Subject: household robot that vacuums and mops

Our customers have hard floors and rugs in the same rooms, and often children and pets. They want a battery-powered robot that vacuums and mops on its own. It must go from a wet floor to a rug without help and without wetting the rug. We expect to sell 10,000 a year. It is a premium product.

It parks in a bay that takes 420 mm length, 280 mm width and 220 mm height. People carry it upstairs, so keep it under 6 kg without water. It carries 1 kg of water and waste together, with at least 0.3 litre of clean water and room for 0.7 litre of waste. Suction is 3.2 kPa and the cleaned path at least 140 mm wide. It should travel at 0.3 m/s and cross door sills of 15 mm.

Our cordless range is 14.4 V. Allow for an average draw of 64 W over 1.5 hours. The dock exists: the robot backs on to two contacts that supply 20 V, 132 mm apart and 92 mm above the floor.

It has to notice cables and socks on the floor, also in dim rooms. One press must stop all motion, even if the software hangs. People are at home while it works, so noise matters. Owners should empty it without touching dirt or dirty water, and clear hair from it without tools. It will be tested to IEC 60335-2-2.

We are a plastics moulding firm and assemble by hand. Our toolmaker insists that where mould halves slide past each other to close, the faces lean at least 3 degrees.

The designer's answer:

**What the brief asks of the machine**

I estimate 5.1 kg dry, so 6.1 kg or 60 N loaded. The hard cases are the 15 mm sill, the change from wet floor to rug, and dirty water in the same machine as dry dust. Positions below are measured from the wheel axle, y rearward and z up from the floor.

**1. Tall wheels for the sill**

A low disc on 70 mm wheels would save height. At a 15 mm sill such a wheel needs friction of 28.7/20 = 1.4 to pull itself up, more than a tyre can be trusted to give on wood. A 156 mm wheel needs 46/63 = 0.73. So there are two 156 mm wheels and a trailing caster. Three points always touch the floor, so I leave out suspension. The tyres are TPU with 42 cross ribs that can catch an edge. The caster's fork has sloping runners that lift its 28 mm wheel on to the sill.

**2. Wheel drive**

- Need: a wheel carries at most 30 N, and 30 N × 46 mm = 1.4 N m on the sill.
- Motor: 14.4 V, 5,700 rpm, 2.4 A stall, or about 0.058 N m.
- Reduction: a single-start brass worm on 36 teeth, then 17 to 54 teeth, is 114 to 1. At an assumed efficiency of 45 per cent, stall gives about 3 N m; the drive is rated 0.5 and 1.5 N m peak.
- Speed: 50 rpm is 0.41 m/s unloaded, and about 0.34 m/s at 0.5 N m.
- Teeth: 1.5 N m on the final gear's 27 mm radius is 56 N. On the module 1 pinion with 7 mm of engaged face that is 56/(7 × 0.3) = 27 MPa, against a yield of about 65 for acetal; its life at that load is to be tested.
- Bearings: the axle runs in two 608s, and a 684 takes the worm's thrust off the motor.

**3. Rugs stay dry because the head tilts**

Brush and mop sit in one head ahead of the body, 44 mm apart. A fixed head would drag the wet mop over rugs. A separate lift for the mop would need a second set of guides in a head 67 mm high. Instead the head hangs on a parallelogram: two zinc cranks below and a small self-locking actuator as the top link.

- The cranks are 89 mm long and swing 16 degrees down and 11 up: 25 mm down and 17 mm up from the carried height, where the rollers clear the floor by 21 mm. Raised, they clear it by 38 mm.
- The top link, 36 mm above the lower pivot, extends 5.6 mm and tips the head 9 degrees nose down. The mop then hangs about 6 mm above the floor. Shortened by 0.6 mm, it presses the mop in by about 1 mm.
- Taking the head as 10 N, the lift needs 10 × 0.089 = 0.9 N m against 2.5 rated. The top link needs 10 × 99/36 = 28 N against 40 rated.
- A steel dog gives the lift shaft 11 degrees of free motion, so the head rides on skids under the brush by its own weight. The skids are centred on the brush axis, which keeps the fins' pressure the same at every tilt.

**4. One air path for dust and dirty water**

A dust bin plus a dirty-water tank means two things to empty and one to rinse. I use one disposable bag with a gelling pad. A flap in the head's duct opens either the dry or the wet inlet. A silicone bellows joins the moving duct to the bag. Air leaves through the bag's nonwoven top and passes a foam filter, so the 45 W blower sits on the clean side. It hangs on rubber and blows through a foam-lined muffler to the rear slots.

The bag holds about 0.85 litre and the clear tank beside it about 0.35 litre. A steel edge presses 1.6 mm into the mop's 4 mm pile and wrings it beside the wet inlet.

**5. Hair comes out without tools**

The brush drops out when its red nylon latch is pinched. The mop roller slides out through a magnetic door in the head's left end. Its gearmotor stays behind in a sleeve, and a sprung hexagon clutch finds the drive again.

**6. Seeing socks and cables**

A scanning turret sees one plane near the robot's top and misses a cable on the floor. Five cameras in a black band, three in front and two behind, see the floor itself. Two infrared lamps serve dim rooms.

**7. Power, stop and cables**

96 Wh at 64 W gives 1.5 hours. The 0.41 kg pack lies low at y = 150, where it offsets part of the head's forward weight. The round key clears a latch that opens the drive supply with no processor involved; a break in its wire does the same. Plated bronze strips meet the dock.

The head's harness and water hose hang in slack loops outside the cranks, tied to the chassis and gripped by forks on the neck. Spouts drain spills round the lid into the wheel arches, away from the boards.

**8. A body that opens where the head goes in**

The ABS shell is a tub with 3 mm walls. Its front panel is separate, so the head and lift go in complete before it closes round the neck. The seam leans 3 degrees, as do the neck recess, the mop door's edges and the sides of the lid's tongues.

The lid lifts off. A hinged one would stand open as a lever: a push of roughly 11 to 13 N on its edge should tip the robot. Two tongues reach 4 mm under the band at the rear and magnets hold the front, so no raised edge is left to push. The owner has to lay the lid aside.

**Making**

- Injection moulding suits 10,000 a year for nearly all plastics: ABS outside, PC-ABS for band and deck, glass-filled PBT for the head frame, glass-filled nylon for gear cases and hubs, acetal for gears. It asks for draft, even walls and side cores for cross holes.
- Gear cases have their bearing seats bored after moulding. The worm wheel's teeth are hobbed.
- Bracket, chassis, camera carriers and wringer are stamped. Cranks are die cast and their hexagon broached.
- Seals, filter, pads and mop pile are die cut.
- Bought: motors, actuator, blower, pump, servo, bearings, belt, battery, cameras, computer module, fan and screws.

**Assembly**

1. Fit the speaker and both wheel drives in the shell, then caster, pump, muffler and contacts.
2. Build the head, pin it to the lift, add the bellows, and screw the lift bracket to the belly.
3. Close the front panel. Add the chassis with its boards.
4. Build deck, blower, tank and band as one top unit. Plug in its leads and screw it down from below.
5. Fit wheels and discs. Clip the suction hose on the pump through the empty battery bay.
6. Turn the caster sideways and fit battery and door. Button the bellows into the deck, put in the bag and slide the lid's tongues under the band.

For service, the battery comes out below after four screws.

**Check against the brief**

- Size: met, 376 × 250 × 200 mm with the head level, in a bay of 420 × 280 × 220 mm; lifting and tilting keep it inside the bay. The taller body must stay within 220 mm.
- Mass under 6 kg: met on the estimate of 5.1 kg, which leaves 6 − 5.1 = 0.9 kg, but the sill lets the larger pack and taller body use only about 0.5 kg of it; weigh the first build.
- Clean water: met, 0.35 litre against 0.3.
- Waste: the bag's volume is 0.85 litre, but only about 0.5 litre lies below its level sensor. Filled evenly, it reports full before 0.7 litre, so this is missed, and so is the 1 kg of water and waste together: 0.35 + 0.5 = 0.85 kg. Bag and body must grow taller, within the 220 − 200 = 20 mm that the bay leaves, and the sensor must sit higher; both heights have to be worked out so that 0.7 litre stays below the bag's inlet.
- Path: met, 162 mm of brush and 170 mm of mop against 140 mm.
- Suction: 3.2 kPa is the blower's rating, which leaves nothing for losses in duct, bag and filter. Once air flows the inlet gets less, so there it is missed; the losses have to be measured and a stronger blower chosen.
- Speed: 0.34 m/s by calculation at rated torque and 14.4 V; with a nearly empty battery, at 12 V, 0.41 × 12/14.4 − 0.07 = 0.27 m/s, under the 0.3 asked. Unless level floors prove to take less torque, the motor must be faster.
- Sill: 1.4 N m against 1.5 peak is a thin margin, which the added weight of pack and body narrows: the wheels can lift 2 × 1.5/0.046 = 65 N, 5 N above the present 60 N, so pack and body may add 0.5 kg at most. The gear efficiency is assumed; torque and grip to be tested.
- Run time: 1.5 hours uses the whole pack, with no reserve for ageing. With a new pack, to be tested; with an aged one, missed, so a new one must hold more than 96 Wh; how much more has to be worked out. It costs weight and height, out of the same 20 mm as the bag, and above 100 Wh the pack ships under the full rules for dangerous goods.
- Dock contacts: met, 132 mm apart at 92 mm.
- Dry rugs: 6 mm of mop clearance on a hard floor; on deep pile, to be tested; if the mop touches, the top link needs a longer stroke. Whether the cameras recognise a rug in time is also to be tested.
- Obstacles in dim rooms, noise and IEC 60335-2-2: to be tested.
- One-press stop: the latch cuts the supply of every drive without software. Blower and brush then run down; how fast is to be tested.
- Clean emptying and hair removal: provided for; to be tested with users.
- Mould faces: 3 degrees at the joints named above; the other tools are to be checked with the toolmaker.
- Cost: not costed.

Weak spots still open:

- The brush ends 44 mm inside the wheels' outer faces, so a strip along walls stays uncleaned; the buyer has yet to say whether that calls for a side brush.
- The wheel drives have no slip clutch. A jam at stall puts about 53 MPa on the pinion. The main board must hold each wheel motor to 1.25 A, which makes it 53 × 1.25/2.4 = 28 MPa.
- The harness has only about 3 mm to spare at full drop and tilt, an estimate to be tested; if it pulls tight, its loop must be longer.

The model that follows still has the low bag, the 96 Wh pack and the 3.2 kPa blower. I won't release it until all three are changed, since each can alter the moulds.

design.py (build123d, millimetres) builds the pieces and their assembly, and ends with product, the parts list, where each made piece names the folder of its shop programs. Its other words: bodies: what moves as one, the first standing still; joins: how the copies of a body hold; joints: a tree, each at 0 in the pose drawn; after: joints that move first; holds_by: the pair that keeps a setting, or hand, or load; stops: copies that meet at the end of a range; loops: pins that close a linkage; couples: gears, screws, belts and cables; rolls: how it runs on the floor; springs: their two ends; cables: drawn only; order: each copy with the way it comes from, and how far; show: about six seconds of the product at work; along: threaded on before the wire is fixed; yearly: how many are made in a year; spec: the ratings, loads, sizes and flows of such a product; drives: what moves each axis; tools: tool points with their payload. Part 1 of 5:

FILE: design.py
"""Vacuuming and mopping robot. x runs along the axle to the robot's left, y to its rear, z up."""

import math
from functools import cache

from build123d import *


# ---------------------------------------------------------------- mouldings and screws
SHELL_WALL, WALL = 3.0, 2.0
SHELL_DRAFT, DRAFT = 1.2, 0.6
SHUT_OFF = 3  # the lean of an edge along which the halves of a mould meet
GAP = 0.2  # lap joints and seams
PILOT, CLEAR, BOSS, WELL = 2.3, 3.3, 6.4, 7.0  # for 2.9 thread-forming screws
SMALL_PILOT, SMALL_CLEAR, SMALL_BOSS, SMALL_WELL = 1.75, 2.5, 4.8, 5.2  # for 2.2 thread-forming screws
SEAT_PRESS, BOND = 0.03, 0.1  # interference in a bored seat; play in a bonded seat
SIDES = (1, -1)  # left, right

# ---------------------------------------------------------------- body
BODY_X, BODY_FRONT, BODY_REAR, BODY_R = 123, -68, 190, 45
BELLY_Z, BELLY_R = 33, 32
CHIN_Z, CHIN_R = 50, 22
BAND_Z, TOP_Z, LID_Z = 172, 198, 200
SHELL_INSET, LIP_INSET, LIP_Z = 0.5, 1.7, 174.5
SEAM_Y = -18.5  # under the band
FLOOR_Z = BELLY_Z + SHELL_WALL
RECESS_X, RECESS_Z = 44.5, 110
AXLE_Z = 78
ARCH_R, ARCH_X = 82, 95.6  # wheel arch, and its wall at the axle
ROOF_SCREWS = [(s * 106, y) for s in SIDES for y in (10, 55)]
PANEL_TOP_SCREWS = [(s * 104, -32) for s in SIDES]
PANEL_FOOT_SCREWS = [(s * 53, -16) for s in SIDES]
ROOF_BOSS_Z = 174
VENT_X, VENT_H, VENT_ZS = 36, 3, (81, 88, 95, 102)
CONTACT_X, CONTACT_Z, CONTACT_W, CONTACT_L, CONTACT_T, CONTACT_PITCH = 66, 92, 9, 34, 0.46, 24
INTAKE_SLOTS = [(s * x, 117) for s in SIDES for x in (52, 58, 64)]
SPEAKER_AT, SPEAKER_D = (46, 88), 36
BELLY_RIB_X, BELLY_RIB_END, BELLY_RIB_H = 44.5, 66, 10
SPOUTS, SPOUT_D, SPOUT_BORE, SPOUT_Z = [(s * 105, -5) for s in SIDES], 7, 4, 172  # they drain the gap round the lid into the wheel arches

# ---------------------------------------------------------------- band and lid
BAND_WALL, CEILING_Z = 2.6, 195.8
OPENING = (-112, 112, -27, 178, 38)
LID = (-109, 109, -19, 175, 36)
LID_UNDER_Z = LID_Z - 2.8
LID_TONGUE_X, LID_TONGUE_W, LID_TONGUE_END = 16.5, 24, 182  # they hold the lid under the band
LID_SHELF = (-32, 32, 179, 184.5)  # where deck and band close round the tongues' tips
CAMERA_Z, LENS_D, CAMERA_SCREW_X = 185, 12, 9
FRONT_CAMERAS = (-68, 0, 68)
REAR_CAMERAS = (-54, 54)
CARRIER_T, CARRIER_DEPTH, CARRIER_FOOT_Z, CARRIER_SCREW_DEPTH = 1.21, 15, 176.5, 6.5
FRONT_CARRIER_SCREWS, REAR_CARRIER_SCREWS = (-46, 19, 46), (-17, 17)
LAMP_XS, LAMP_Z = (-33, 33), 186
BUTTON_Y, OVAL_XS, OVAL, ROUND_D, RING_D = -48.5, (-72, 72), (32, 22, 10), 15, 18.6
KEY_Y, KEY_BOARD_Z, KEY_H, KEY_TRAVEL, KEY_PLAY = -45, 186, 5, 0.3, 0.3
KEY_BOARD = (-82, 82, -50, -31)
KEY_BOARD_SCREWS = [(s * x, -38) for s in SIDES for x in (16, 56)]
MICROPHONES = [(s * 117, y) for s in SIDES for y in (32, 103)]
BAND_SCREWS, BAND_BOSS_Z = [(s * 117.4, y) for s in SIDES for y in (70, 135)], 188
LID_MAGNETS, LID_MAGNET_D, MAGNET_D = [(s * 102, 32) for s in SIDES], 8, 6
BOARD_T = 1.6

# ---------------------------------------------------------------- wheels
TYRE_D, TYRE_W, TREAD_DEPTH, RIBS, GROOVE_W = 156, 24.5, 3, 42, 5
RIM_D, RIM_W, HUB_X, DISC_D = 142, 23.5, 99.5, 138
TYRE_KEYS, SPOKES, HUB_WEB, HUB_SOCKET = 8, 8, 3.2, 14
DISC_HOOKS = [(a * 40, b * 30) for a in SIDES for b in SIDES]

# ---------------------------------------------------------------- wheel drives, about the axle: u rearward, v up, w outward
SPLIT_X = 74
MODULE, GEAR_TEETH, PINION_TEETH, WORM_WHEEL_TEETH, BACKLASH = 1, 54, 17, 36, 0.2
WORM_PITCH_D, WORM_LEAD = 10, math.pi * MODULE
LEAD_ANGLE = math.degrees(math.atan(MODULE / WORM_PITCH_D))
IDLER_U = MODULE * (GEAR_TEETH + PINION_TEETH) / 2
WORM_V = -(MODULE * WORM_WHEEL_TEETH + WORM_PITCH_D) / 2
WORM_HALF, WORM_HUB_END, WORM_HUB_D, WORM_BORE, WORM_SCREW_Z = 9, 18, 7.4, 3.02, 14
WORM_BEARING = (4, 9, 4, 5.6)  # 684: bore, outside, width, inner ring
WORM_SHOULDER, WORM_SHOULDER_D, WORM_JOURNAL_D, WORM_BORE_END = -11.3, 5.4, 3.97, -1
WORM_WHEEL_W, PINION_W, GEAR_W = (-3, 3), (4, 12), (4.5, 11.5)
MOTOR_U, MOTOR_D, MOTOR_L, WHEEL_SHAFT_FLAT = 57.5, 27.7, 38, 1.2
CASE_IN, CASE_OUT = -7.5, 13.5
AXLE_D, AXLE_SEAT, AXLE_HEX, AXLE_FLAT = 8, 8.006, 9.525, 3
AXLE_BEARING = (8, 22, 7, 12.5)  # 608
PILOT_D, PILOT_END, END_PLAY = 27, 22.3, 0.3
IDLER_PIN = (4, -11.5, 16.5)
CASE_SCREWS = [(-12, 32), (24, 32), (75, -4.5), (20, -34.5)]

# ---------------------------------------------------------------- caster
CASTER_Y, CASTER_TRAIL, CASTER_D, CASTER_W, CASTER_RIM_D = 119, 15, 28, 16, 22
RUNNER = [(-27, 22), (7, 3)]  # the fork's lower edge, from the stem: it lifts the wheel on to a sill of 20
STEM_D, STEM_Z, SOCKET_Z = 5, 25, 51

# ---------------------------------------------------------------- lift
LIFT_Y, NECK_PIVOT_Y, LOWER_Z, UPPER_Z = 49, -40, 59, 95
LINK_L, LINK_X, LINK_T, LINK_W = LIFT_Y - NECK_PIVOT_Y, 34.2, 5, 10
LIFT_RANGE, FLOAT = [-16, 11], 11  # the gearmotor's travel, and the lost motion by which the head rides up on its skids
TILT_RANGE = [-0.6, 5.6]  # the top link's stroke: 1 degree nose up to mop, 9 nose down to keep the mop off carpet
LIFT_DOG_HEX, LIFT_DOG_L, LIFT_BORE = 10.5, 7, 7.5
ROD_D, ROD_X, LIFT_HEX, JOURNAL_D = 4, 41.5, 6.35, 12
CLIP_X = LINK_X + LINK_T + GAP
CHEEK_X, BRACKET_T, BRACKET_Z, BRACKET_Y = 33.9, 1.52, 38.5, (36, 77)
BRACKET_SCREWS = [(s * 20, y) for s in SIDES for y in (43, 70)]
LIFT_MOTOR_SCREWS = [(LIFT_Y + u, LOWER_Z + s * 11.5) for u in (1, 23) for s in SIDES]

# ---------------------------------------------------------------- head, as carried 21 above the floor
HEAD_X, HEAD_FRONT, HEAD_REAR, HEAD_LOW, HEAD_TOP = 113, -186, -92, 24, 91
HEAD_R = dict(nose=30, back=19, chin=15)
CAP_X, CAP_R, SKIRT_Z = 95, 5, 38
END_PANEL, HEAD_SEAM = (5.5, 0.6), (-116, 0.8, 0.4)  # inset and height of the panel on each end; y, width and depth of the seam across the top
NECK_X, NECK_LOW, NECK_SEAM_Y = 43, 54, -69
SHOULDER = (53, -84, 84)  # x, y and z of its end
SHUTTER_Y, SHUTTER_Z, SHUTTER_LEAN = -57.5, 134, 12  # it leans back, so that the head can tilt
BRUSH_Y, MOP_Y, ROLLER_Z, ROLLER_D = -161, -117, 40, 38
SKID_R = ROLLER_D / 2 - 0.5  # about the brush, so that its fins press 0.5 at every tilt
DIVIDER_Y = (BRUSH_Y + MOP_Y) / 2
DOOR_Y, DOOR_Z = -137.5, (60, 72)
FRAME_X, FRAME_Y, RIM_Z, ROOF_Z = 94, (-183.4, -94.8), 28, 64
CHAMBER_Z = ROOF_Z - WALL
FRAME_NOSE = [(-178, RIM_Z), (-182.8, 34.5)]  # where the rim of the frame turns up, and where it ends
DUCT_X, DUCT_FRONT, DUCT_Z, PORT_Y, PORT_D, PIPE_D = 21, -160, 85.5, 14, 24, 27
DUCT_LID_Z, SPIGOT_Z = DUCT_Z + WALL, 97
DRY_INLET, WET_INLET = (-20, 20, -159, -144.5, 3), (-19, 19, -137.8, -130, 2)
FLAP_Y, FLAP_Z, FLAP_L, FLAP_OPENS, FLAP_PIN = -141, 68.5, 21, 51, 4.2
SERVO_X, SERVO_SCREWS = 30, [(38, FLAP_Y - 7.6), (38, FLAP_Y + 18.6)]
HEAD_BOSS_Z, TAB_Z = 70, 72
HEAD_BOARD, HEAD_BOARD_SCREWS = (54, 92, -156, -108), [(58, -152), (88, -112)]
COVER_SCREWS = [(s * x, y) for s in SIDES for x, y in ((62, -161), (30, -109))]
TAB_X, TAB_YS, CAP_RIB_YS = 87, (-164, -103), (-153, -114)
SOLE_SCREWS = [(s * x, DIVIDER_Y) for s in SIDES for x in (40, 78)]
WRINGER_SCREWS, WRINGER_T, WRINGER_X, WRINGER_Y, WRINGER_Z = [(s * 26, -132.7) for s in SIDES], 0.61, 84, (-136, -127.5), 53.9
NECK_SCREWS, NECK_BOSS_Z = [(s * 27.3, -43) for s in SIDES], HEAD_TOP - WALL
DOOR_MAGNET = (-99.8, 58.5)
NECK_LANE, FORK_Y = (37.3, 77), (-49, -45)  # x and z of harness and hose beside the neck, and the forks that grip them
ROLLER_BEARING = (8, 16, 5, 10.6)  # 688
TIP_HEX, TIP_L, DRIVE_TIP_L, PLUG_FLANGE, COLLAR_L = 6.5, 12, 6, 2, 4
BRUSH_X, BRUSH_CORE, FINS, FIN_START, FIN_TWIST = 81, (18, 14), 4, 30, 30
MOP_X, MOP_CORE = 85, (30, 27.6)
MOP_BUSH_L, MOP_BUSH_FLANGE, MOP_JOURNAL_D = 8, 1.3, 25.6
LATCH_ARM, LATCH_BARB, LATCH_BARB_V = (11.3, 12.6), 14.1, (-7.3, -4.5)  # from the brush's axis: both faces of an arm; its barb's point, foot and top
BELT_PITCH, BRUSH_TEETH, MOTOR_TEETH, BELT_X, BELT_T = 2, 40, 12, (-106.2, -100.2), 0.7  # GT2
DRIVE_BEARING_X = -98.5
BRUSH_MOTOR_Y, BRUSH_MOTOR_Z, BRUSH_SHAFT_FLAT, SMALL_MOTOR_D, SMALL_MOTOR_SCREW = -139, 75.5, 0.7, 22, 8
SLEEVE_X, SLEEVE_D, SLEEVE_SCREWS = (-102, -38), 27.2, [(MOP_Y + s * 12.5, ROLLER_Z + 13.5) for s in SIDES]
DOG_X, DOG_HEX, CLUTCH_HEX, CLUTCH_TRAVEL, MOP_PLUG_X = (-35.5, -25.5), 9.525, 14, 7.5, (-34, -8)
CLUTCH_MOUTH, CLUTCH_FLOOR, MOP_SHAFT_FLAT, DOG_BORE = DOG_X[1] - 7, DOG_X[1] + 0.6, 1.5, 4.02
SPRAY_Y, SPRAY_Z, SPRAY_X, SPRAY_D, SPRAY_BEND, SPRAY_TOP = -101, 57.5, (-76, 82), 3, 5, 72
SPRAY_WALL, SPRAY_HOLE, SPRAY_HOLES, SPRAY_CLIPS = 0.4, 0.5, range(-64, 72, 16), (-8, 56)

# ---------------------------------------------------------------- deck, air and water
DECK_Z, DECK_WALL = 194, 2.6
POT = (-89.5, 89.5, -10, 160, 20)
PARTITION_X, PARTITION_Y, PARTITION_Z, PARTITION_T = 27, 101, 184, 1.6
STEP_Y, LEDGE_Z, BAG_Z, TANK_Z, PLENUM_Z = 41.5, 160, 108, 122, 152.4
PORT_HOLE, PORT_Z, STANDPIPE_Z = 28, (155.8, 158.4), 170  # the deck's hole for the bellows, and the tip that enters the bag
BAG_T, BAG_TOP_Z, BAG_GATE, COLLAR_T, COLLAR_H = 0.9, 184, (0, 70), 1.2, 10.5
HOOD, HOOD_T, GRIP_Y, GRIP_Z = (-20, 20, -4.5, 86, 4), 1, 54, (168, 193)  # the hood over the bag's inlet; where its finger pocket begins, and that pocket's floor and fin
BAG_SENSOR_Y, BAG_SENSOR_Z = 82, 164
BLOWER_AT, BLOWER_D, BLOWER_Z, EYE_D = (65, 137), 68, (118, 147.3), 28
BLOWER_SCREW_R, BLOWER_SCREW_ANGLES, SHOULDER_SCREW = 20, (60, 180, 300), (4, 6, 5)  # shoulder, its length, the thread's length
NOZZLE, NOZZLE_Y = (31, 55, 120, 145), 170.9  # x and z
MUFFLER_X, MUFFLER_DEPTH, MUFFLER_Z, GASKET_T = 58, 11.5, (75, 151), 4
DRAIN_AT, FILLER_AT, FILLER_D, TANK_TOP_Z = (0, 114), (-52, 131), 30, 188
LID_SENSOR, SENSOR_D, SENSOR_Z = (103, 92), 4, (178, 192)
PUMP_X, PUMP_SCREWS, PUMP_Z = -31, [(-31 + s * 14, 92) for s in SIDES], 41

# ---------------------------------------------------------------- chassis, boards and battery
CHASSIS, CHASSIS_Z, CHASSIS_T, CLINCH_D = (-92, 92, 70, 169, 6), 80, 1.21, 4.2
CHASSIS_WINDOWS = [(-6, 6, 103, 129, 4)] + [(s * 44 - 24, s * 44 + 24, 111, 123, 4) for s in SIDES]
CHASSIS_SCREWS = [(0, 86)] + [(s * 80, y) for s in SIDES for y in (116, 145.5)]
BOARD_Z, BOARD_CENTRE, BOARD_SIZE = 86, (48, 119), (84, 94)
BOARD_HOLES = [(a * 38, b * 43) for a in SIDES for b in SIDES]
BATTERY, BATTERY_Z, PAD_T = (-68, 68, 131, 169), (39, 77), 4
PACK_PLUG_AT, PACK_PLUG = (56, 150), (-7, 7, -5, 5, 1)  # the pack slides up on to a plug in the chassis
HATCH_SCREWS, HATCH_EAR, HATCH_SEAT_Z = [(s * 38, y) for s in SIDES for y in (126, 174)], 8.6, 43.5
TIE_AT, TONGUE_W, TIE_W, HOSE_D = (47, 52), 5, 2.5, 4  # where harness and hose are tied to the chassis
SLACK_AT = (2, 63)  # y and z of the loops in which they hang between ties and forks
NIPPLE_D = 3.2
MODULE_AT, CHIP_Z, SINK, SINK_BASE, FAN = (-48, 134), 94, (66, 44, 12), 2.5, (40, 7, 32)
CHIP_GAP = 0.8
SINK_SCREWS = [(a * 29, b * 17) for a in SIDES for b in SIDES]
RADIO_SOCKET, ANTENNA_Z = (-33, -10), 135  # the module's U.FL socket, and the antenna's height on the right wall


# ================================================================ sketches and features
def slope(angle):
    return math.tan(math.radians(angle))


def rect(u0, u1, v0, v1, r=0, grow=0):
    """A rectangle between limits, with corner radius r."""
    with BuildSketch(mode=Mode.PRIVATE) as sketch:
        with Locations(((u0 + u1) / 2, (v0 + v1) / 2)):
            if r:
                RectangleRounded(u1 - u0 + 2 * grow, v1 - v0 + 2 * grow, r + grow)
            else:
                Rectangle(u1 - u0 + 2 * grow, v1 - v0 + 2 * grow)
    return sketch.sketch


def poly(*corners):
    """A polygon through corners (u, v) or (u, v, radius)."""
    points = [c[:2] for c in corners]
    turn = sum(a[0] * b[1] - a[1] * b[0] for a, b in zip(points, points[1:] + points[:1]))
    with BuildSketch(mode=Mode.PRIVATE) as sketch:
        Polygon(*(points if turn > 0 else points[::-1]), align=None)
        for u, v, r in (c for c in corners if len(c) == 3 and c[2]):
            fillet(sketch.vertices().sort_by_distance((u, v, 0))[0], r)
    return sketch.sketch


def discs(d, spots=((0, 0),)):
    with BuildSketch(mode=Mode.PRIVATE) as sketch:
        with Locations(*spots):
            Circle(d / 2)
    return sketch.sketch


def slots(d, spots, travel, angle):
    with BuildSketch(mode=Mode.PRIVATE) as sketch:
        with Locations(*spots):
            SlotCenterToCenter(travel, d, rotation=angle)
    return sketch.sketch


def hexagon(across_flats, r=0):
    with BuildSketch(mode=Mode.PRIVATE) as sketch:
        RegularPolygon(across_flats / 2, 6, major_radius=False)
        if r:
            fillet(sketch.vertices(), r)
    return sketch.sketch


def flatted(d, flat):
    """A D section whose flat lies at u = flat."""
    return discs(d) & rect(-d, flat, -d, d)


def polar(r, angles, centre=(0, 0)):
    return [(centre[0] + r * math.cos(math.radians(a)), centre[1] + r * math.sin(math.radians(a))) for a in angles]


def around(sketch, count, start=0):
    """Copies of a sketch, evenly round the origin."""
    return Sketch([Rot(0, 0, start + 360 * k / count) * face for k in range(count) for face in sketch.faces()])


ALONG_X = Plane.YZ  # sketch in y and z
ALONG_Y = Plane.XZ  # sketch in x and z


def prism(sketch, start, end, draft=DRAFT, on=Plane.XY):
    """The sketch drawn from start to end along the world axis that is square to the plane, narrowing by the draft."""
    way = sum(on.z_dir)
    solids = []
    for face in sketch.faces():
        face = face if face.normal_at().Z > 0 else -face
        solid = extrude(face, abs(end - start), taper=draft, mode=Mode.PRIVATE).solid()
        solids.append(on.offset(start * way).location * (solid if (end - start) * way > 0 else solid.mirror(Plane.XY)))
    return Part(solids)


def pad(sketch, start, end, draft=DRAFT, on=Plane.XY):
    add(prism(sketch, start, end, draft, on))


def pocket(sketch, start, end, draft=DRAFT, on=Plane.XY):
    add(prism(sketch, start, end, draft, on), mode=Mode.SUBTRACT)


def bosses(spots, d, root, tip, on=Plane.XY, draft=DRAFT):
    """Round bosses that are d across at their tips."""
    pad(discs(d + 2 * abs(tip - root) * slope(draft), spots), root, tip, draft, on)


def wells(spots, d, mouth, bottom, on=Plane.XY, draft=DRAFT):
    """Cored holes that are d across at their bottoms."""
    pocket(discs(d + 2 * abs(bottom - mouth) * slope(draft), spots), mouth, bottom, draft, on)


def holes(spots, d, start, end, on=Plane.XY):
    pocket(discs(d, spots), start, end, 0, on)


def turned(*corners, at=Location(), mode=Mode.ADD):
    """A profile of corners (radius, z) revolved about z."""
    add(at * revolve(Plane.XZ * poly(*corners), Axis.Z, mode=Mode.PRIVATE), mode=mode)


def bearing_seat(d, depth, mouth):
    """A bored press seat with a lead-in, along the z of that place."""
    r = (d - SEAT_PRESS) / 2
    turned((0, 0), (r + 0.3, 0), (r, 0.8), (r, depth), (0, depth), at=mouth, mode=Mode.SUBTRACT)


def rim_at(builder, axis, value):
    return builder.edges().filter_by_position(axis, value - 0.01, value + 0.01)


def roots_at(builder, axis, value):
    """The edges round whatever stands on the flat at that height."""
    return [edge for face in builder.faces().filter_by_position(axis, value - 0.01, value + 0.01) for wire in face.inner_wires() for edge in wire.edges()]


def edges_at(builder, points):
    """The edge nearest to each point."""
    return [min(builder.edges(), key=lambda edge: edge.distance_to(point)) for point in points]


def rounded(sketch, start, end, r, draft=DRAFT, on=Plane.XY):
    """A prism whose far rim is rounded: the room of a well, or its outside."""
    with BuildPart() as part:
        pad(sketch, start, end, draft, on)
        fillet(rim_at(part, Axis(on.origin, on.z_dir), end), r)
    return part.part


def rooted(sketch, floor, tip, r, draft=DRAFT, on=Plane.XY):
    """A prism that rises from a floor in a fillet; its foot is sunk in that floor."""
    axis, foot = Axis(on.origin, on.z_dir), offset(sketch, r + 0.1, mode=Mode.PRIVATE)
    with BuildPart() as part:
        pad(sketch, floor, tip, draft, on)
        pad(foot, floor, floor - math.copysign(0.5, tip - floor), 0, on)
        fillet(roots_at(part, axis, floor), r)
    return part.part


def facing(point, way, x_dir=None):
    """The place of a piece whose own z points that way."""
    return Plane(origin=point, x_dir=x_dir, z_dir=way).location


UP, DOWN, LEFT, RIGHT, FORWARD, REARWARD = (0, 0, 1), (0, 0, -1), (1, 0, 0), (-1, 0, 0), (0, -1, 0), (0, 1, 0)
ORIGIN = [(0, 0)]


# ================================================================ body
def body_plan(inset):
    return rect(-BODY_X, BODY_X, BODY_FRONT, BODY_REAR, BODY_R, -inset)


def rear_wall_y(z):
    """The outside of the shell's rear wall at that height."""
    return BODY_REAR - SHELL_INSET - (LIP_Z - z) * slope(SHELL_DRAFT)


def side_wall_x(z):
    """The inside of the shell's side wall at that height."""
    return BODY_X - SHELL_INSET - SHELL_WALL - (LIP_Z - z) * slope(SHELL_DRAFT)


def arch_wall_x(z):
    """The outside of the wall behind a wheel at that height."""
    return ARCH_X + (z - AXLE_Z) * slope(DRAFT)


@cache
def hull(inset, floor, radius):
    with BuildPart() as part:
        pad(body_plan(SHELL_INSET + inset), LIP_Z, floor + inset, SHELL_DRAFT)
        fillet(rim_at(part, Axis.Z, floor + inset), radius - inset)
    return part.part


@cache
def arches(grow):
    """The room of both wheels, open downward."""
    r = ARCH_R + grow
    (y, z), = polar(r, [SHELL_DRAFT], (0, AXLE_Z))
    foot = y + z * slope(SHELL_DRAFT)
    with BuildPart() as part:
        pad(discs(2 * r, [(0, AXLE_Z)]) + poly((-y, z), (-foot, 0), (foot, 0), (y, z)) - rect(-r, r, -r, 0), 85, BODY_X + 5, 0, ALONG_X)
        pocket(poly((80, -1), (arch_wall_x(-1) - grow, -1), (arch_wall_x(TOP_Z) - grow, TOP_Z), (80, TOP_Z)), -100, 100, 0, ALONG_Y)
        fillet(part.faces().sort_by(Axis.X)[0].edges().sort_by(Axis.Z)[1:], SHELL_WALL / 2 + grow)
        mirror(about=Plane.YZ)
    return part.part


def seam_y(z):
    """The seam of shell and front panel at that height: behind the wheels it leans forward to the belly"""
    return SEAM_Y - (BAND_Z - z) * slope(SHUT_OFF)


def seam(side):
    """All that lies behind (1) or before (-1) the seam, with its gap."""
    edge = [(seam_y(min(z, BAND_Z)) - side * GAP / 2, z) for z in (0, BAND_Z, TOP_Z)]
    return prism(poly(*edge, (side * 250, TOP_Z), (side * 250, 0)), -150, 150, 0, ALONG_X)


def cut_lip():
    pocket(rect(-130, 130, -80, 200) - body_plan(LIP_INSET), BAND_Z, TOP_Z, 0)


def screw_wells(spots, mouth, top):
    """Wells for screws that go up through the top of a tower."""
    wells(spots, WELL, mouth, top - WALL)
    holes(spots, CLEAR, top - WALL - 1, top + 1)


def drive_holes(side):
    """The holes of one wheel drive in the arch wall, which a side core forms."""
    return prism(discs(PILOT_D + GAP, [(0, AXLE_Z)]) + discs(CLEAR, [(u, AXLE_Z + v) for u, v in CASE_SCREWS]), side * (ARCH_X - 4), side * (ARCH_X + 4), 0, ALONG_X)


CONTACT_SCREWS = [(s * CONTACT_X, CONTACT_Z + k * CONTACT_PITCH / 2) for s in SIDES for k in SIDES]
CONTACT_SLOT_Z = CONTACT_Z - CONTACT_L / 2 - 1


def rear_openings():
    """Exhaust slots and the holes of the charging contacts, which a side core forms."""
    sketch = discs(SMALL_CLEAR, CONTACT_SCREWS)
    sketch += [rect(-VENT_X, VENT_X, z - VENT_H / 2, z + VENT_H / 2, 1.4) for z in VENT_ZS]
    sketch += [rect(s * CONTACT_X - 3, s * CONTACT_X + 3, CONTACT_SLOT_Z - 1, CONTACT_SLOT_Z + 1.5, 0.5) for s in SIDES]
    return prism(sketch, rear_wall_y(CONTACT_Z) - 4, BODY_REAR + 2, 0, ALONG_Y)


BAY_Z = 52


def door_ears(grow=0):
    r, middle = HATCH_EAR / 2, sum(BATTERY[2:]) / 2
    return Sketch() + [rect(x - r, x + r, *sorted((y + math.copysign(r, y - middle), y - math.copysign(r + 8, y - middle))), r - 0.1, grow) for x, y in HATCH_SCREWS]


def make_battery_door():
    """A piece of the belly on four screws. With the caster turned sideways, the battery drops out through it"""
    with BuildPart() as part:
        pad(door_ears() - rect(*BATTERY, 1, 0.6), BELLY_Z, HATCH_SEAT_Z + WALL)
        add(prism(rect(*BATTERY, 1, 0.3) + door_ears(), BELLY_Z, HATCH_SEAT_Z + WALL) - hull(SHELL_WALL, BELLY_Z, BELLY_R))
        add(hull(0, BELLY_Z, BELLY_R), mode=Mode.INTERSECT)
        wells(HATCH_SCREWS, SMALL_WELL, BELLY_Z, HATCH_SEAT_Z)
        holes(HATCH_SCREWS, SMALL_CLEAR, HATCH_SEAT_Z, HATCH_SEAT_Z + WALL)
    return part.part


def hull_room(floor, radius):
    """The inside of a hull, with a fillet where the arches meet floor and sides."""
    with BuildPart() as part:
        add(hull(SHELL_WALL, floor, radius))
        add(arches(SHELL_WALL), mode=Mode.SUBTRACT)
        fillet(part.edges(Select.NEW), SHELL_WALL / 2)
    return part.part


def make_body_shell():
    """The white tub: belly, rear and sides with both wheel arches. It carries drives, caster, lift and battery."""
    with BuildPart() as part:
        add(hull(0, BELLY_Z, BELLY_R))
        add(hull_room(BELLY_Z, BELLY_R), mode=Mode.SUBTRACT)
        cut_lip()
        # towers for the deck, the chassis, the front panel and the lift bracket
        bosses(ROOF_SCREWS, WELL + 2 * WALL, 128, ROOF_BOSS_Z)
        bosses(CHASSIS_SCREWS, WELL + 2 * WALL, FLOOR_Z - 0.5, CHASSIS_Z)
        bosses(PANEL_FOOT_SCREWS, WELL + 2 * WALL, FLOOR_Z - 0.5, CHIN_Z)
        bosses(BRACKET_SCREWS, WELL + 2 * WALL, FLOOR_Z - 0.5, BRACKET_Z)
        bosses(SPOUTS, SPOUT_D + 4.4, 150, ROOF_BOSS_Z)
        # the wall under the front panel's chin, and the ribs that stiffen the belly beside the lift bracket
        for s in SIDES:
            y = seam_y(FLOOR_Z)
            pad(poly((y - 1, FLOOR_Z - 0.5), (y + 2.4, FLOOR_Z - 0.5), (y + 2.25, CHIN_Z - GAP), (y - 1, CHIN_Z - GAP)), s * (BELLY_RIB_X - 0.9), s * (ARCH_X - 1.5), 0, ALONG_X)
            pad(rect(s * BELLY_RIB_X - 0.9, s * BELLY_RIB_X + 0.9, y + 1.5, BELLY_RIB_END), FLOOR_Z - 0.5, FLOOR_Z + BELLY_RIB_H)
        add(seam(-1), mode=Mode.SUBTRACT)
        add(arches(0), mode=Mode.SUBTRACT)
        wells(SPOUTS, SPOUT_D + 1.2, 150, ROOF_BOSS_Z)
        screw_wells(ROOF_SCREWS, 120, ROOF_BOSS_Z)
        screw_wells(CHASSIS_SCREWS, BELLY_Z, CHASSIS_Z)
        screw_wells(PANEL_FOOT_SCREWS, BELLY_Z, CHIN_Z)
        screw_wells(BRACKET_SCREWS, BELLY_Z, BRACKET_Z)
        # caster socket with its gussets
        bosses([(0, CASTER_Y)], STEM_D + 4.6, FLOOR_Z - 0.5, SOCKET_Z)
        pad(rect(-10, 10, CASTER_Y - 0.8, CASTER_Y + 0.8) + rect(-0.8, 0.8, CASTER_Y - 10, BATTERY[2] - 1.5), FLOOR_Z - 0.5, SOCKET_Z - 5)
        holes([(0, CASTER_Y)], STEM_D + GAP, BELLY_Z, SOCKET_Z)
        # battery bay, open to the belly, with sockets for the ears of its door
        with BuildPart(mode=Mode.PRIVATE) as bay:
            pad(rect(*BATTERY, 1, 2.4), BELLY_Z, BAY_Z)
            pad(door_ears(1.9), BELLY_Z, HATCH_SEAT_Z + 2 * WALL)
            add(hull(SHELL_WALL / 2, BELLY_Z, BELLY_R), mode=Mode.INTERSECT)
        add(bay.part)
        bosses(HATCH_SCREWS, SMALL_BOSS + 0.4, HATCH_SEAT_Z + WALL, HATCH_SEAT_Z + 11.5)
        pocket(rect(*BATTERY, 1, 0.6), BELLY_Z, BAY_Z)
        pocket(door_ears(0.3), BELLY_Z, HATCH_SEAT_Z + WALL)
        holes(HATCH_SCREWS, SMALL_PILOT, HATCH_SEAT_Z, HATCH_SEAT_Z + 10.2)
        # pump bosses, speaker seat and grille, cooling slots
        bosses(PUMP_SCREWS, SMALL_BOSS, FLOOR_Z - 0.5, PUMP_Z)
        holes(PUMP_SCREWS, SMALL_PILOT, PUMP_Z, BELLY_Z + 1.6)
        pad(discs(SPEAKER_D + 3.4, [SPEAKER_AT]) - discs(SPEAKER_D + GAP, [SPEAKER_AT]) - rect(0, SPEAKER_AT[0], SPEAKER_AT[1] - 2, SPEAKER_AT[1] + 2), FLOOR_Z - 0.5, FLOOR_Z + 2.5, 0)
        holes([SPEAKER_AT] + polar(6, range(0, 360, 60), SPEAKER_AT) + polar(12, range(0, 360, 30), SPEAKER_AT), 2.5, BELLY_Z, FLOOR_Z)
        pocket(Sketch() + [rect(x - 1.5, x + 1.5, y - 9, y + 9, 1.4) for x, y in INTAKE_SLOTS], BELLY_Z, FLOOR_Z, 0)
        # notches into which the cranks dip
        pocket(Sketch() + [rect(*sorted((s * (LINK_X - 1.2), s * (LINK_X + LINK_T + 1.2))), seam_y(BELLY_Z) - 3, SEAM_Y + 10.5, 1.5) for s in SIDES], BELLY_Z, FLOOR_Z, 0)
        add([drive_holes(1), drive_holes(-1), rear_openings()], mode=Mode.SUBTRACT)
    return part.part


def recess_outline(grow=0):
    """The recess for the neck; its sides spread toward the chin"""
    x = RECESS_X + grow
    foot = x + (RECESS_Z - 30) * slope(SHUT_OFF)
    return poly((-foot, 30), (foot, 30), (x, RECESS_Z + grow, 10 + grow), (-x, RECESS_Z + grow, 10 + grow))


def panel_feet():
    return Sketch() + [rect(x - 4.5, x + 4.5, seam_y(CHIN_Z) - 6, y + 4.5, 3) for x, y in PANEL_FOOT_SCREWS]


def make_front_panel():
    """The front wall, with the tall recess in which the neck rises and sinks."""
    with BuildPart() as part:
        add(hull(0, CHIN_Z, CHIN_R))
        add(hull_room(CHIN_Z, CHIN_R), mode=Mode.SUBTRACT)
        add(seam(1), mode=Mode.SUBTRACT)
        cut_lip()
        bosses(PANEL_TOP_SCREWS, WELL + 2 * WALL, 145, ROOF_BOSS_Z)
        add(arches(0), mode=Mode.SUBTRACT)
        screw_wells(PANEL_TOP_SCREWS, 140, ROOF_BOSS_Z)
        pocket(recess_outline(), BODY_FRONT - 1, 0, 0, ALONG_Y)
        # feet that reach back into the shell
        pad(panel_feet(), CHIN_Z + SHELL_WALL, CHIN_Z, 0)
        bosses(PANEL_FOOT_SCREWS, BOSS, CHIN_Z + 1, CHIN_Z + 8)
        wells(PANEL_FOOT_SCREWS, PILOT - 0.1, CHIN_Z, CHIN_Z + 8)
    return part.part


# ================================================================ band, buttons and lid
def band_face(z):
    """How far the band's outside has leant in at that height."""
    return (z - BAND_Z) * slope(1)


def lens_openings(way):
    """Lens holes with their cones, and the lamp holes, in the front (-1) or rear (1) of the band; a side core forms them."""
    y = (BODY_FRONT if way < 0 else BODY_REAR) - way * band_face(CAMERA_Z)
    with BuildPart() as part:
        for x in FRONT_CAMERAS if way < 0 else REAR_CAMERAS:
            r, bezel = (LENS_D + GAP) / 2, 9 if x == 0 else 8
            turned((0, -4), (r, -4), (r, -1.6), (bezel, -0.4), (bezel, 1), (0, 1), at=facing((x, y, CAMERA_Z), (0, way, 0)))
        if way < 0:
            pad(discs(3, [(x, LAMP_Z) for x in LAMP_XS]), y - 1, y + 4, 0, ALONG_Y)
    return part.part


def oval(grow=0, x=0, y=0):
    w, d, r = OVAL
    return rect(x - w / 2, x + w / 2, y - d / 2, y + d / 2, r, grow)


CARRIER_SCREWS = [(x, BODY_FRONT + CARRIER_SCREW_DEPTH) for x in FRONT_CARRIER_SCREWS]
CARRIER_SCREWS += [(x + k, BODY_REAR - CARRIER_SCREW_DEPTH) for x in REAR_CAMERAS for k in REAR_CARRIER_SCREWS]


def tongue_notches():
    """The room of the lid's tongues in the band, from above."""
    half = LID_TONGUE_W / 2 + 0.5
    return Sketch() + [rect(s * LID_TONGUE_X - half, s * LID_TONGUE_X + half, OPENING[3] - 1, LID_TONGUE_END + 0.5) for s in SIDES]


def make_sensor_band():
    """The black ring that holds cameras, lamps, microphones and buttons, and frames the lid."""
    with BuildPart() as part:
        pad(body_plan(0), BAND_Z, TOP_Z, 1)
        fillet(rim_at(part, Axis.Z, TOP_Z), 2)
        add(rounded(body_plan(BAND_WALL), BAND_Z, CEILING_Z, 1.2), mode=Mode.SUBTRACT)
        pocket(body_plan(LIP_INSET - GAP), BAND_Z, LIP_Z + GAP, 0)
        pad(rect(*OPENING, WALL), CEILING_Z + 0.5, DECK_Z, 0)
        pocket(rect(*OPENING), TOP_Z, DECK_Z, 1)
        fillet(part.faces().sort_by(Axis.Z)[-1].inner_wires()[0].edges(), 0.8)
        pocket(Sketch() + [oval(0.3, x, BUTTON_Y) for x in OVAL_XS] + discs(RING_D + GAP, [(0, BUTTON_Y)]), TOP_Z, CEILING_Z, 0)
        holes(MICROPHONES, 1.4, CEILING_Z, TOP_Z)
        add([lens_openings(-1), lens_openings(1)], mode=Mode.SUBTRACT)
        # bosses
        pad(Sketch() + [rect(*sorted((x, 1.03 * x)), y - 2, y + 2) for x, y in BAND_SCREWS], CEILING_Z + 0.5, BAND_BOSS_Z)
        for spots, tip in ((BAND_SCREWS, BAND_BOSS_Z), (KEY_BOARD_SCREWS, KEY_BOARD_Z + BOARD_T)):
            bosses(spots, SMALL_BOSS, CEILING_Z + 0.5, tip)
            holes(spots, SMALL_PILOT, tip, CEILING_Z)
        for spots, d, pilot, tip in ((CARRIER_SCREWS, SMALL_BOSS - 0.6, SMALL_PILOT, CARRIER_FOOT_Z), (PANEL_TOP_SCREWS, BOSS, PILOT, ROOF_BOSS_Z)):
            bosses(spots, d, CEILING_Z + 0.5, tip)
            wells(spots, pilot - 0.15, tip, tip + 14)
        # a pad on the deck's shelf, notched for the lid's tongues; it is closed behind them against spills
        pad(rect(*LID_SHELF), CEILING_Z + 0.5, DECK_Z, 0)
        pocket(tongue_notches(), DECK_Z, CEILING_Z, 0)
    return part.part


def button(outline, flange_z):
    """A hollow cap, about its middle on the band's top. Its stem stands on the switch; its flange, with play, keeps it in."""
    under = flange_z - TOP_Z
    with BuildPart() as part:
        pad(outline(0), under, 0.3, 1)
        fillet(rim_at(part, Axis.Z, 0.3), 0.5)
        pad(outline(1.2), under, under - 1.2, 0)
        pocket(outline(-1.4), under - 1.2, -1.3, 1)
        bosses([(0, KEY_Y - BUTTON_Y)], 2.4, -1, KEY_BOARD_Z + BOARD_T + KEY_H - TOP_Z)
    return part.part


def make_oval_button():
    return button(oval, CEILING_Z - KEY_PLAY)


def make_round_button():
    return button(lambda grow: discs(ROUND_D + 2 * grow), CEILING_Z - 1.2 - KEY_PLAY)


def make_light_ring():
    """The clear ring that guides the round button and passes its lamp's light."""
    under, inner, outer = CEILING_Z - TOP_Z, ROUND_D / 2 + 0.25, RING_D / 2
    with BuildPart() as part:
        turned((inner, under - 1.2), (outer + 1.2, under - 1.2), (outer + 1.2, under), (outer, under), (outer - 0.05, 0.1), (inner + 0.05, 0.1))
    return part.part


def tongue_wedges():
    """Both tongues of the lid seen from behind: they are LID_TONGUE_W wide at the deck, and widen upward"""
    half = lambda z: LID_TONGUE_W / 2 + (z - DECK_Z) * slope(SHUT_OFF)
    corners = [(-1, DECK_Z), (1, DECK_Z), (1, LID_Z), (-1, LID_Z)]
    return prism(Sketch() + [poly(*[(s * LID_TONGUE_X + k * half(z), z) for k, z in corners]) for s in SIDES], POT[3], BODY_REAR, 0, ALONG_Y)


def make_lid():
    """The flat white cover of bag and tank. It lifts off: two tongues hold it under the band at the rear, and magnets in front."""
    rear, low, high = LID[3], DECK_Z + GAP, CEILING_Z - GAP
    with BuildPart() as part:
        pad(rect(*LID), DECK_Z + 2, LID_Z, 1)
        fillet(rim_at(part, Axis.Z, LID_Z), 1.8)
        pocket(rect(*LID, -1.8), DECK_Z + 2, LID_UNDER_Z, 0)
        # ribs, magnet seats and tongues
        pad(Sketch() + [rect(x - 0.6, x + 0.6, 5, 145) for x in (-75, -25, 25, 75)], LID_UNDER_Z + 0.5, LID_UNDER_Z - 1.6, 0)
        for spots, d in ((LID_MAGNETS, LID_MAGNET_D), ([LID_SENSOR], MAGNET_D)):
            pad(discs(d + 2.6, spots), LID_UNDER_Z + 0.5, DECK_Z + 0.6, 0)
            holes(spots, d + BOND, DECK_Z, LID_UNDER_Z)
        tongue = poly((rear - WALL, LID_UNDER_Z + 0.5), (rear - WALL, low), (LID_TONGUE_END, low), (LID_TONGUE_END, high), (rear, high), (rear, DECK_Z + 2), (rear - 0.2, LID_UNDER_Z + 0.5))
        add(prism(tongue, -50, 50, 0, ALONG_X) & tongue_wedges())
    return part.part


# ================================================================ wheels, about the axle, z outward from the hub's inner face
def tyre_keys(grow=0):
    return around(rect(RIM_D / 2 - 2.4 - 4 * grow, RIM_D / 2 + 1, -3 - grow, 3 + grow), TYRE_KEYS, 180 / TYRE_KEYS)


def make_tyre():
    """A soft ring with ribs across it, keyed to the rim; its bore is 1.6 per cent under the rim's size, and clears the disc's gate mark."""
    outer, lip = TYRE_D / 2, DISC_D / 2 + 0.6
    with BuildPart() as part:
        turned((lip + TYRE_W * slope(DRAFT), 0.2), (RIM_D / 2, 0.2), (RIM_D / 2 + 0.2, 0), (outer - 0.2, 0, 1.5), (outer, TYRE_W / 2), (outer - 0.2, TYRE_W, 2.5), (lip, TYRE_W))
        groove = poly((outer - TREAD_DEPTH, -GROOVE_W / 2 + 0.6), (outer + 1, -GROOVE_W / 2 - 0.4), (outer + 1, GROOVE_W / 2 + 0.4), (outer - TREAD_DEPTH, GROOVE_W / 2 - 0.6))
        pocket(around(groove, RIBS, 180 / RIBS), 0, TYRE_W, 0)
        pad(tyre_keys(), RIM_W, RIM_W - 3, 0)
    return part.part


def make_wheel_hub():
    """A dished wheel: smooth web inside, spokes under the disc, a D socket for the axle."""
    r, lean = RIM_D / 2, RIM_W * slope(DRAFT)
    with BuildPart() as part:
        turned((0, 0), (r, 0), (r - lean, RIM_W), (r - lean - 2.2, RIM_W), (r - lean - 2.25, RIM_W - 2.5), (r - lean - 3, RIM_W - 4), (r - 2 * lean - 3, HUB_WEB, 1), (0, HUB_WEB))
        bosses(ORIGIN, AXLE_D + 5.4, HUB_WEB - 0.5, HUB_SOCKET + HUB_WEB)
        pad(around(rect(5, r - 1.5, -0.9, 0.9), SPOKES), HUB_WEB - 0.5, HUB_SOCKET)
        pocket(flatted(AXLE_D + 0.1, AXLE_FLAT + 0.05), 0, HUB_SOCKET, 0)
        holes(ORIGIN, 4.3, HUB_SOCKET, RIM_W)
        pocket(tyre_keys(0.15), RIM_W, RIM_W - 3.2, 0)
        pocket(Sketch() + [rect(x - math.copysign(0.9, x) - 1.9, x - math.copysign(0.9, x) + 1.9, y - 4.3, y + 4.3) for x, y in DISC_HOOKS], 0, HUB_WEB, 0)
    return part.part


def make_wheel_disc():
    """The smooth white cover of a wheel. Four hooks pass the hub's web and catch behind it."""
    r, top = DISC_D / 2, RIM_W + WALL
    with BuildPart() as part:
        turned((0, RIM_W - 0.6), (r - 2.2, RIM_W - 0.6), (r - 2.15, RIM_W - 2), (r - 0.75, RIM_W - 2), (r - 0.7, RIM_W), (r, RIM_W), (r - 0.05, top, 1.2), (0, top))
        pocket(rect(-r, r, -35, -25) + rect(-r, r, 25, 35), RIM_W - 2, RIM_W - 0.6, 0)  # lets the side cores out
        for x, y in DISC_HOOKS:
            s = math.copysign(1, x)
            hook = poly((x - s * 0.9, RIM_W + 0.5), (x - s * 0.6, -2.6), (x + s * 0.5, -2.6), (x + s * 1.6, -0.7), (x + s * 1.6, -GAP), (x + s * 0.9, -GAP), (x + s * 0.9, RIM_W + 0.5))
            add(prism(hook, y - 5, y + 5, 0, ALONG_Y) & prism(rect(x - 3, x + 3, y - 4.3, y + 4.3), RIM_W + 0.5, -3))
    return part.part


# ================================================================ wheel drives, z outward from the housing's split
def gear_section(teeth, start=0):
    """Involute teeth of 20 degrees, the first at that angle."""
    pitch = MODULE * teeth / 2
    base, root, tip = pitch * math.cos(math.radians(20)), pitch - 1.25 * MODULE, pitch + MODULE
    involute = lambda r: math.tan(a := math.acos(base / r)) - a
    half = lambda r: math.degrees((math.pi * MODULE - BACKLASH) / (4 * pitch) + involute(pitch) - involute(max(r, base)))
    low = max(base, root)
    with BuildSketch(mode=Mode.PRIVATE) as sketch:
        with BuildLine():
            for k in range(teeth):
                at = lambda r, side, k=k: polar(r, [start + 360 * k / teeth + side * half(r)])[0]
                for side in SIDES:
                    ThreePointArc(at(low, side), at((low + tip) / 2, side), at(tip, side))
                    if root < low:
                        Line(at(root, side), at(low, side))
                Line(at(tip, -1), at(tip, 1))
                Line(at(root, 1), at(root, -1, k + 1))
        make_face()
    return sketch.sketch


def make_final_gear():
    """On the axle's hexagon; its hub reaches from bearing to bearing."""
    with BuildPart() as part:
        pad(gear_section(GEAR_TEETH, 180 / GEAR_TEETH), *GEAR_W, 0)
        middle, rim = sum(GEAR_W) / 2, MODULE * GEAR_TEETH - 8
        for face, web, end in zip(GEAR_W, (middle - 1.3, middle + 1.3), (CASE_IN + 0.6, CASE_OUT - 0.6)):
            add(rounded(discs(rim), face, web, 1.3), mode=Mode.SUBTRACT)
            add(rooted(discs(15.2), web, end, 1.3))
        pocket(hexagon(AXLE_HEX - 0.09), CASE_IN, CASE_OUT, 0)
        wells(ORIGIN, 11.2, CASE_IN + 0.6, CASE_IN + 6)
    return part.part


def compound_gear(worm_wheel):
    """The pinion, hub and web, on that rim."""
    with BuildPart() as part:
        add(worm_wheel)
        wells(ORIGIN, MODULE * WORM_WHEEL_TEETH - 8.5, WORM_WHEEL_W[0], 0.2)
        pad(discs(MODULE * (PINION_TEETH + 3.5)), WORM_WHEEL_W[1], PINION_W[0], 10)
        pad(gear_section(PINION_TEETH), *PINION_W, 0)
        wells(ORIGIN, 10.4, PINION_W[1], WORM_WHEEL_W[1])
        bosses(ORIGIN, 7.4, 1, CASE_OUT - GAP)
        bosses(ORIGIN, 7.4, 1, CASE_IN + GAP)
        for end in (CASE_IN, CASE_OUT):
            wells(ORIGIN, IDLER_PIN[0] + 0.1, end, WORM_WHEEL_W[1])
    return part.part


def make_compound_gear():
    """A helical wheel for the worm, and the pinion for the final gear."""
    twist = lambda w: math.degrees(w * slope(LEAD_ANGLE) / (MODULE * WORM_WHEEL_TEETH / 2))
    return compound_gear(loft([Pos(0, 0, w) * gear_section(WORM_WHEEL_TEETH, twist(w)) for w in WORM_WHEEL_W], ruled=True))


WORM_ROOT_R, WORM_TIP_R = WORM_PITCH_D / 2 - 1.25 * MODULE, WORM_PITCH_D / 2 + MODULE
WORM_ROOT_W, WORM_CHAMFER = 0.7, WORM_TIP_R - WORM_HUB_D / 2  # both ends of the thread are chamfered to its root

def make_worm():
    """Single start, right hand, about the middle of its thread. Its hub points to the motor, along z; its journal is bonded in a ball bearing, which takes the thrust both ways."""
    out = WORM_TIP_R + 0.3
    wide = WORM_ROOT_W / 2 + (out - WORM_ROOT_R) * slope(20)
    journal, shoulder, end = WORM_JOURNAL_D / 2, WORM_SHOULDER_D / 2, WORM_SHOULDER - WORM_BEARING[2]
    with BuildPart() as part:
        turned((0, end), (journal - 0.3, end), (journal, end + 0.3), (journal, WORM_SHOULDER), (shoulder, WORM_SHOULDER), (shoulder, -WORM_HALF), (WORM_HUB_D / 2, -WORM_HALF),
               (WORM_TIP_R, WORM_CHAMFER - WORM_HALF), (WORM_TIP_R, WORM_HALF - WORM_CHAMFER), (WORM_HUB_D / 2, WORM_HALF), (WORM_HUB_D / 2, WORM_HUB_END), (WORM_BORE / 2, WORM_HUB_END),
               (WORM_BORE / 2, WORM_BORE_END), (1.4, WORM_BORE_END), (1.4, WORM_BORE_END - 1), (0, WORM_BORE_END - 1 - 1.4 * slope(31)))
        section = Plane.XZ * poly((WORM_ROOT_R, -WORM_ROOT_W / 2), (out, -wide), (out, wide), (WORM_ROOT_R, WORM_ROOT_W / 2))
        turn = Solid.sweep(section.face(), Edge.make_helix(WORM_LEAD, WORM_LEAD, WORM_PITCH_D / 2), is_frenet=True)
        for k in range(-4, 4):
            add(Pos(0, 0, k * WORM_LEAD) * turn, mode=Mode.SUBTRACT)
        holes([(0, WORM_SCREW_Z)], 2, 0, WORM_HUB_D, ALONG_X)
    return part.part


AXLE_START, AXLE_SHOULDER = CASE_IN - AXLE_BEARING[2], HUB_X - SPLIT_X
AXLE_END, AXLE_SEAT_END, AXLE_THREAD = AXLE_SHOULDER + HUB_SOCKET, CASE_OUT + AXLE_BEARING[2] + 0.5, 9


def make_axle():
    """Hexagon bar with a journal at each end; the wheel's end has a flat and an M4 thread."""
    r = AXLE_SEAT / 2
    with BuildPart() as part:
        pad(hexagon(AXLE_HEX), CASE_IN, CASE_OUT, 0)
        turned((0, AXLE_START), (r - 0.5, AXLE_START), (r, AXLE_START + 0.5), (r, AXLE_SEAT_END), (r - 0.025, AXLE_SEAT_END + 0.5), (r - 0.025, AXLE_END - 0.5), (r - 0.5, AXLE_END), (0, AXLE_END))
        pocket(rect(AXLE_FLAT, AXLE_D, -AXLE_D, AXLE_D), AXLE_SHOULDER, AXLE_END, 0)
        holes(ORIGIN, 4, AXLE_END, AXLE_END - AXLE_THREAD)
        holes(ORIGIN, 3.3, AXLE_END, AXLE_END - AXLE_THREAD - 3)
    return part.part


def case_outline(grow=0):
    """The room of the gears, in u and v."""
    front, r = MOTOR_U - WALL + grow, MODULE * GEAR_TEETH / 2 + 2.5 + grow
    return poly((-r, -r, r - 0.01), (front, -r, 2 + grow), (front, 17 + grow, 13 + grow), (12 + grow / 2, r, 20), (-r, r, r - 0.01))


def motor_cradle(way, grow):
    """One half of the motor's bed along u, and with grow the wall round it."""
    ends = prism(rect(MOTOR_U - 0.15, MOTOR_U + MOTOR_L + 0.35, -60, 20, 0, grow), 0, way * 20)
    with BuildPart() as part:
        add(prism(discs(MOTOR_D + 2 * grow, [(WORM_V, 0)]), 0, 120, 0, ALONG_X) & ends)
        if not grow:
            fillet(part.faces().sort_by(Axis.X)[0].edges().filter_by(GeomType.LINE, reverse=True), 0.9)  # under the can's own radius
    return part.part


def encoder_opening():
    return prism(discs(24.4, [(WORM_V, 0)]) + rect(WORM_V, WORM_V + 20, -4.2, 4.2), MOTOR_U + MOTOR_L, MOTOR_U + MOTOR_L + 4, 0, ALONG_X)


WORM_SEAT = (IDLER_U + WORM_SHOULDER - WORM_BEARING[2], IDLER_U + WORM_SHOULDER)


def worm_pedestal(way, depth):
    """Half of the seat of the worm's bearing, with a shoulder at each end; it is cored from outside, and clears the final gear."""
    (u0, u1), r, gear = WORM_SEAT, WORM_BEARING[1] / 2, MODULE * (GEAR_TEETH + 2) + 1.6
    block, core = rect(u0 - 1.5, u1 + 1.6, WORM_V - 7.2, WORM_V + r + 1.2), rect(u0 + 0.2, u1 - 0.1, WORM_V - r, WORM_V + r - 0.5)
    if way > 0:
        block, core = block - discs(gear - 0.3), core - discs(gear + 3)
    add(prism(block, 0, depth + way, -DRAFT))
    pocket(core, depth + way * WALL, way * (r + 1.8))
    holes([(WORM_V, 0)], 2 * r, u0, u1, ALONG_X)
    holes([(WORM_V, 0)], 2 * r - 1.4, u0 - 2, u1 + 2, ALONG_X)


def case_half(way, depth, tips=()):
    """One half of a gear housing, on that side of the split: gear room, worm seat, motor cradle, flange and bosses that end at tips."""
    with BuildPart() as part:
        add(rounded(case_outline(WALL), 0, depth + way * WALL, 1.5 * WALL))
        add(motor_cradle(way, WALL))
        pad(discs(BOSS + 1.6, CASE_SCREWS) + poly((MOTOR_U - 4, 6), (CASE_SCREWS[2][0] + 2, -1), (MOTOR_U + MOTOR_L, WORM_V + 15), (MOTOR_U - 4, WORM_V)), 0, way * WALL, 0)
        for (u, v), tip in zip(CASE_SCREWS, tips):
            bosses([(u, v)], BOSS - 0.4, 0, tip)
            wells([(u, v)], PILOT - 0.1, 0, 8.6)
            wells([(u, v)], PILOT - 0.1, tip, tip - 8)
            if u < MOTOR_U:
                pad(rect(u - 2.2, u + 2.2, *sorted((0.7 * v, 0.93 * v))), 0, depth + WALL)
        add(rounded(case_outline(), 0, depth, WALL / 2), mode=Mode.SUBTRACT)
        worm_pedestal(way, depth)
        add(motor_cradle(way, 0), mode=Mode.SUBTRACT)
        holes([(WORM_V, 0)], 10.2, MOTOR_U - WALL - 1, MOTOR_U, ALONG_X)
        add(encoder_opening(), mode=Mode.SUBTRACT)
    return part.part


def case_foot(v):
    """Where a boss at that height meets the arch wall."""
    return arch_wall_x(AXLE_Z + v) - SHELL_WALL - SPLIT_X - 0.02


def make_left_gear_housing():
    """The outer half: its pilot enters the arch wall, and four screws hold its feet to it."""
    _, outside, width, _ = AXLE_BEARING
    with BuildPart() as part:
        add(case_half(1, CASE_OUT, [case_foot(v) for _, v in CASE_SCREWS]))
        add(rooted(discs(PILOT_D - 0.05), CASE_OUT + WALL, PILOT_END, WALL / 2))
        bearing_seat(outside, width, Pos(0, 0, CASE_OUT))
        holes(ORIGIN, 17, CASE_OUT, PILOT_END)
        bosses([(IDLER_U, 0)], 8, CASE_OUT + 1, IDLER_PIN[2] + 1.6)
        holes([(IDLER_U, 0)], IDLER_PIN[0] - 0.04, CASE_OUT, IDLER_PIN[2])
        pocket(case_outline(0.9) - case_outline(-0.1), 0, 1.4, 0)
    return part.part


def make_left_gear_cover():
    """The inner half, located by a lip."""
    _, outside, width, _ = AXLE_BEARING
    with BuildPart() as part:
        add(case_half(-1, CASE_IN))
        add(rooted(discs(PILOT_D - 0.8), CASE_IN - WALL, CASE_IN - width - 2.8, WALL / 2))
        bearing_seat(outside, width + END_PLAY, facing((0, 0, CASE_IN), DOWN))
        holes(ORIGIN, 17, CASE_IN, CASE_IN - width - 1)
        bosses([(IDLER_U, 0)], 8, CASE_IN - 1, IDLER_PIN[1] - 2)
        holes([(IDLER_U, 0)], IDLER_PIN[0] - 0.04, CASE_IN, IDLER_PIN[1] - END_PLAY)
        holes(CASE_SCREWS, CLEAR, 0, -WALL)
        pad((case_outline(0.8) - case_outline(-0.01)) & rect(-40, IDLER_U + 10, -40, 40), -0.01, 1.2, 0)
    return part.part


def make_right_gear_housing():
    return mirror(make_left_gear_housing(), Plane.XY)


def make_right_gear_cover():
    return mirror(make_left_gear_cover(), Plane.XY)


def make_felt_ring():
    """Between pilot and hub, against hair."""
    return tube(25, AXLE_D + 1, PILOT_END, AXLE_SHOULDER - 0.2)


# ================================================================ caster, about its stem
CASTER_AXLE = (CASTER_TRAIL, CASTER_D / 2)
FORK_TOP, FORK_X = BELLY_Z - 1, CASTER_W / 2 + 0.5


def fork_holes():
    return prism(discs(2.96, [CASTER_AXLE]), -FORK_X - 3, FORK_X + 3, 0, ALONG_X)


def fork_gap():
    """The room between the cheeks."""
    return prism(poly((-FORK_X, 0), (FORK_X, 0), (FORK_X - 0.3, FORK_TOP - 3, 1), (0.3 - FORK_X, FORK_TOP - 3, 1)), -2 * CASTER_D, 2 * CASTER_D, 0, ALONG_Y)


def fork_block():
    (y, z), (toe, heel) = CASTER_AXLE, RUNNER
    outline = poly((toe[0] + 0.6, FORK_TOP, 2), (y + 3, FORK_TOP, 4), (y + 5, z - 3, 6), (y - 1, heel[1], 5), (*heel, 6), (*toe, 3))
    return prism(outline, -FORK_X - 2.5, FORK_X + 2.5, 0, ALONG_X)


def make_caster_fork():
    """Its cheeks run ahead of the wheel as two runners."""
    with BuildPart() as part:
        add(fork_block())
        add(fork_gap(), mode=Mode.SUBTRACT)
        bosses(ORIGIN, STEM_D + 4, FORK_TOP - 2, STEM_Z)
        holes(ORIGIN, STEM_D - 0.05, STEM_Z, FORK_TOP)  # for the stem's knurl
        add(fork_holes(), mode=Mode.SUBTRACT)
    return part.part


def make_caster_wheel():
    r, half = CASTER_RIM_D / 2, CASTER_W / 2
    with BuildPart() as part:
        turned((1.6, -half), (3.6, -half), (3.7, -1, 1), (r - 1.9, -1, 1), (r - 1.8, 0.5 - half), (r - 0.07, 0.5 - half), (r, 0), (1.6, 0))
        mirror(about=Plane.XY)
    return part.part


def make_caster_tread():
    r, half = CASTER_RIM_D / 2, CASTER_W / 2 - 0.5
    with BuildPart() as part:
        turned((r - 0.4, -half), (CASTER_D / 2 - 0.5, -half, 2), (CASTER_D / 2, 0), (CASTER_D / 2 - 0.5, half, 2), (r - 0.25, half))
    return part.part


STEM_GROOVE, STEM_END, STEM_HEAD = SOCKET_Z + 0.4, SOCKET_Z + 3, (8, 1.6)
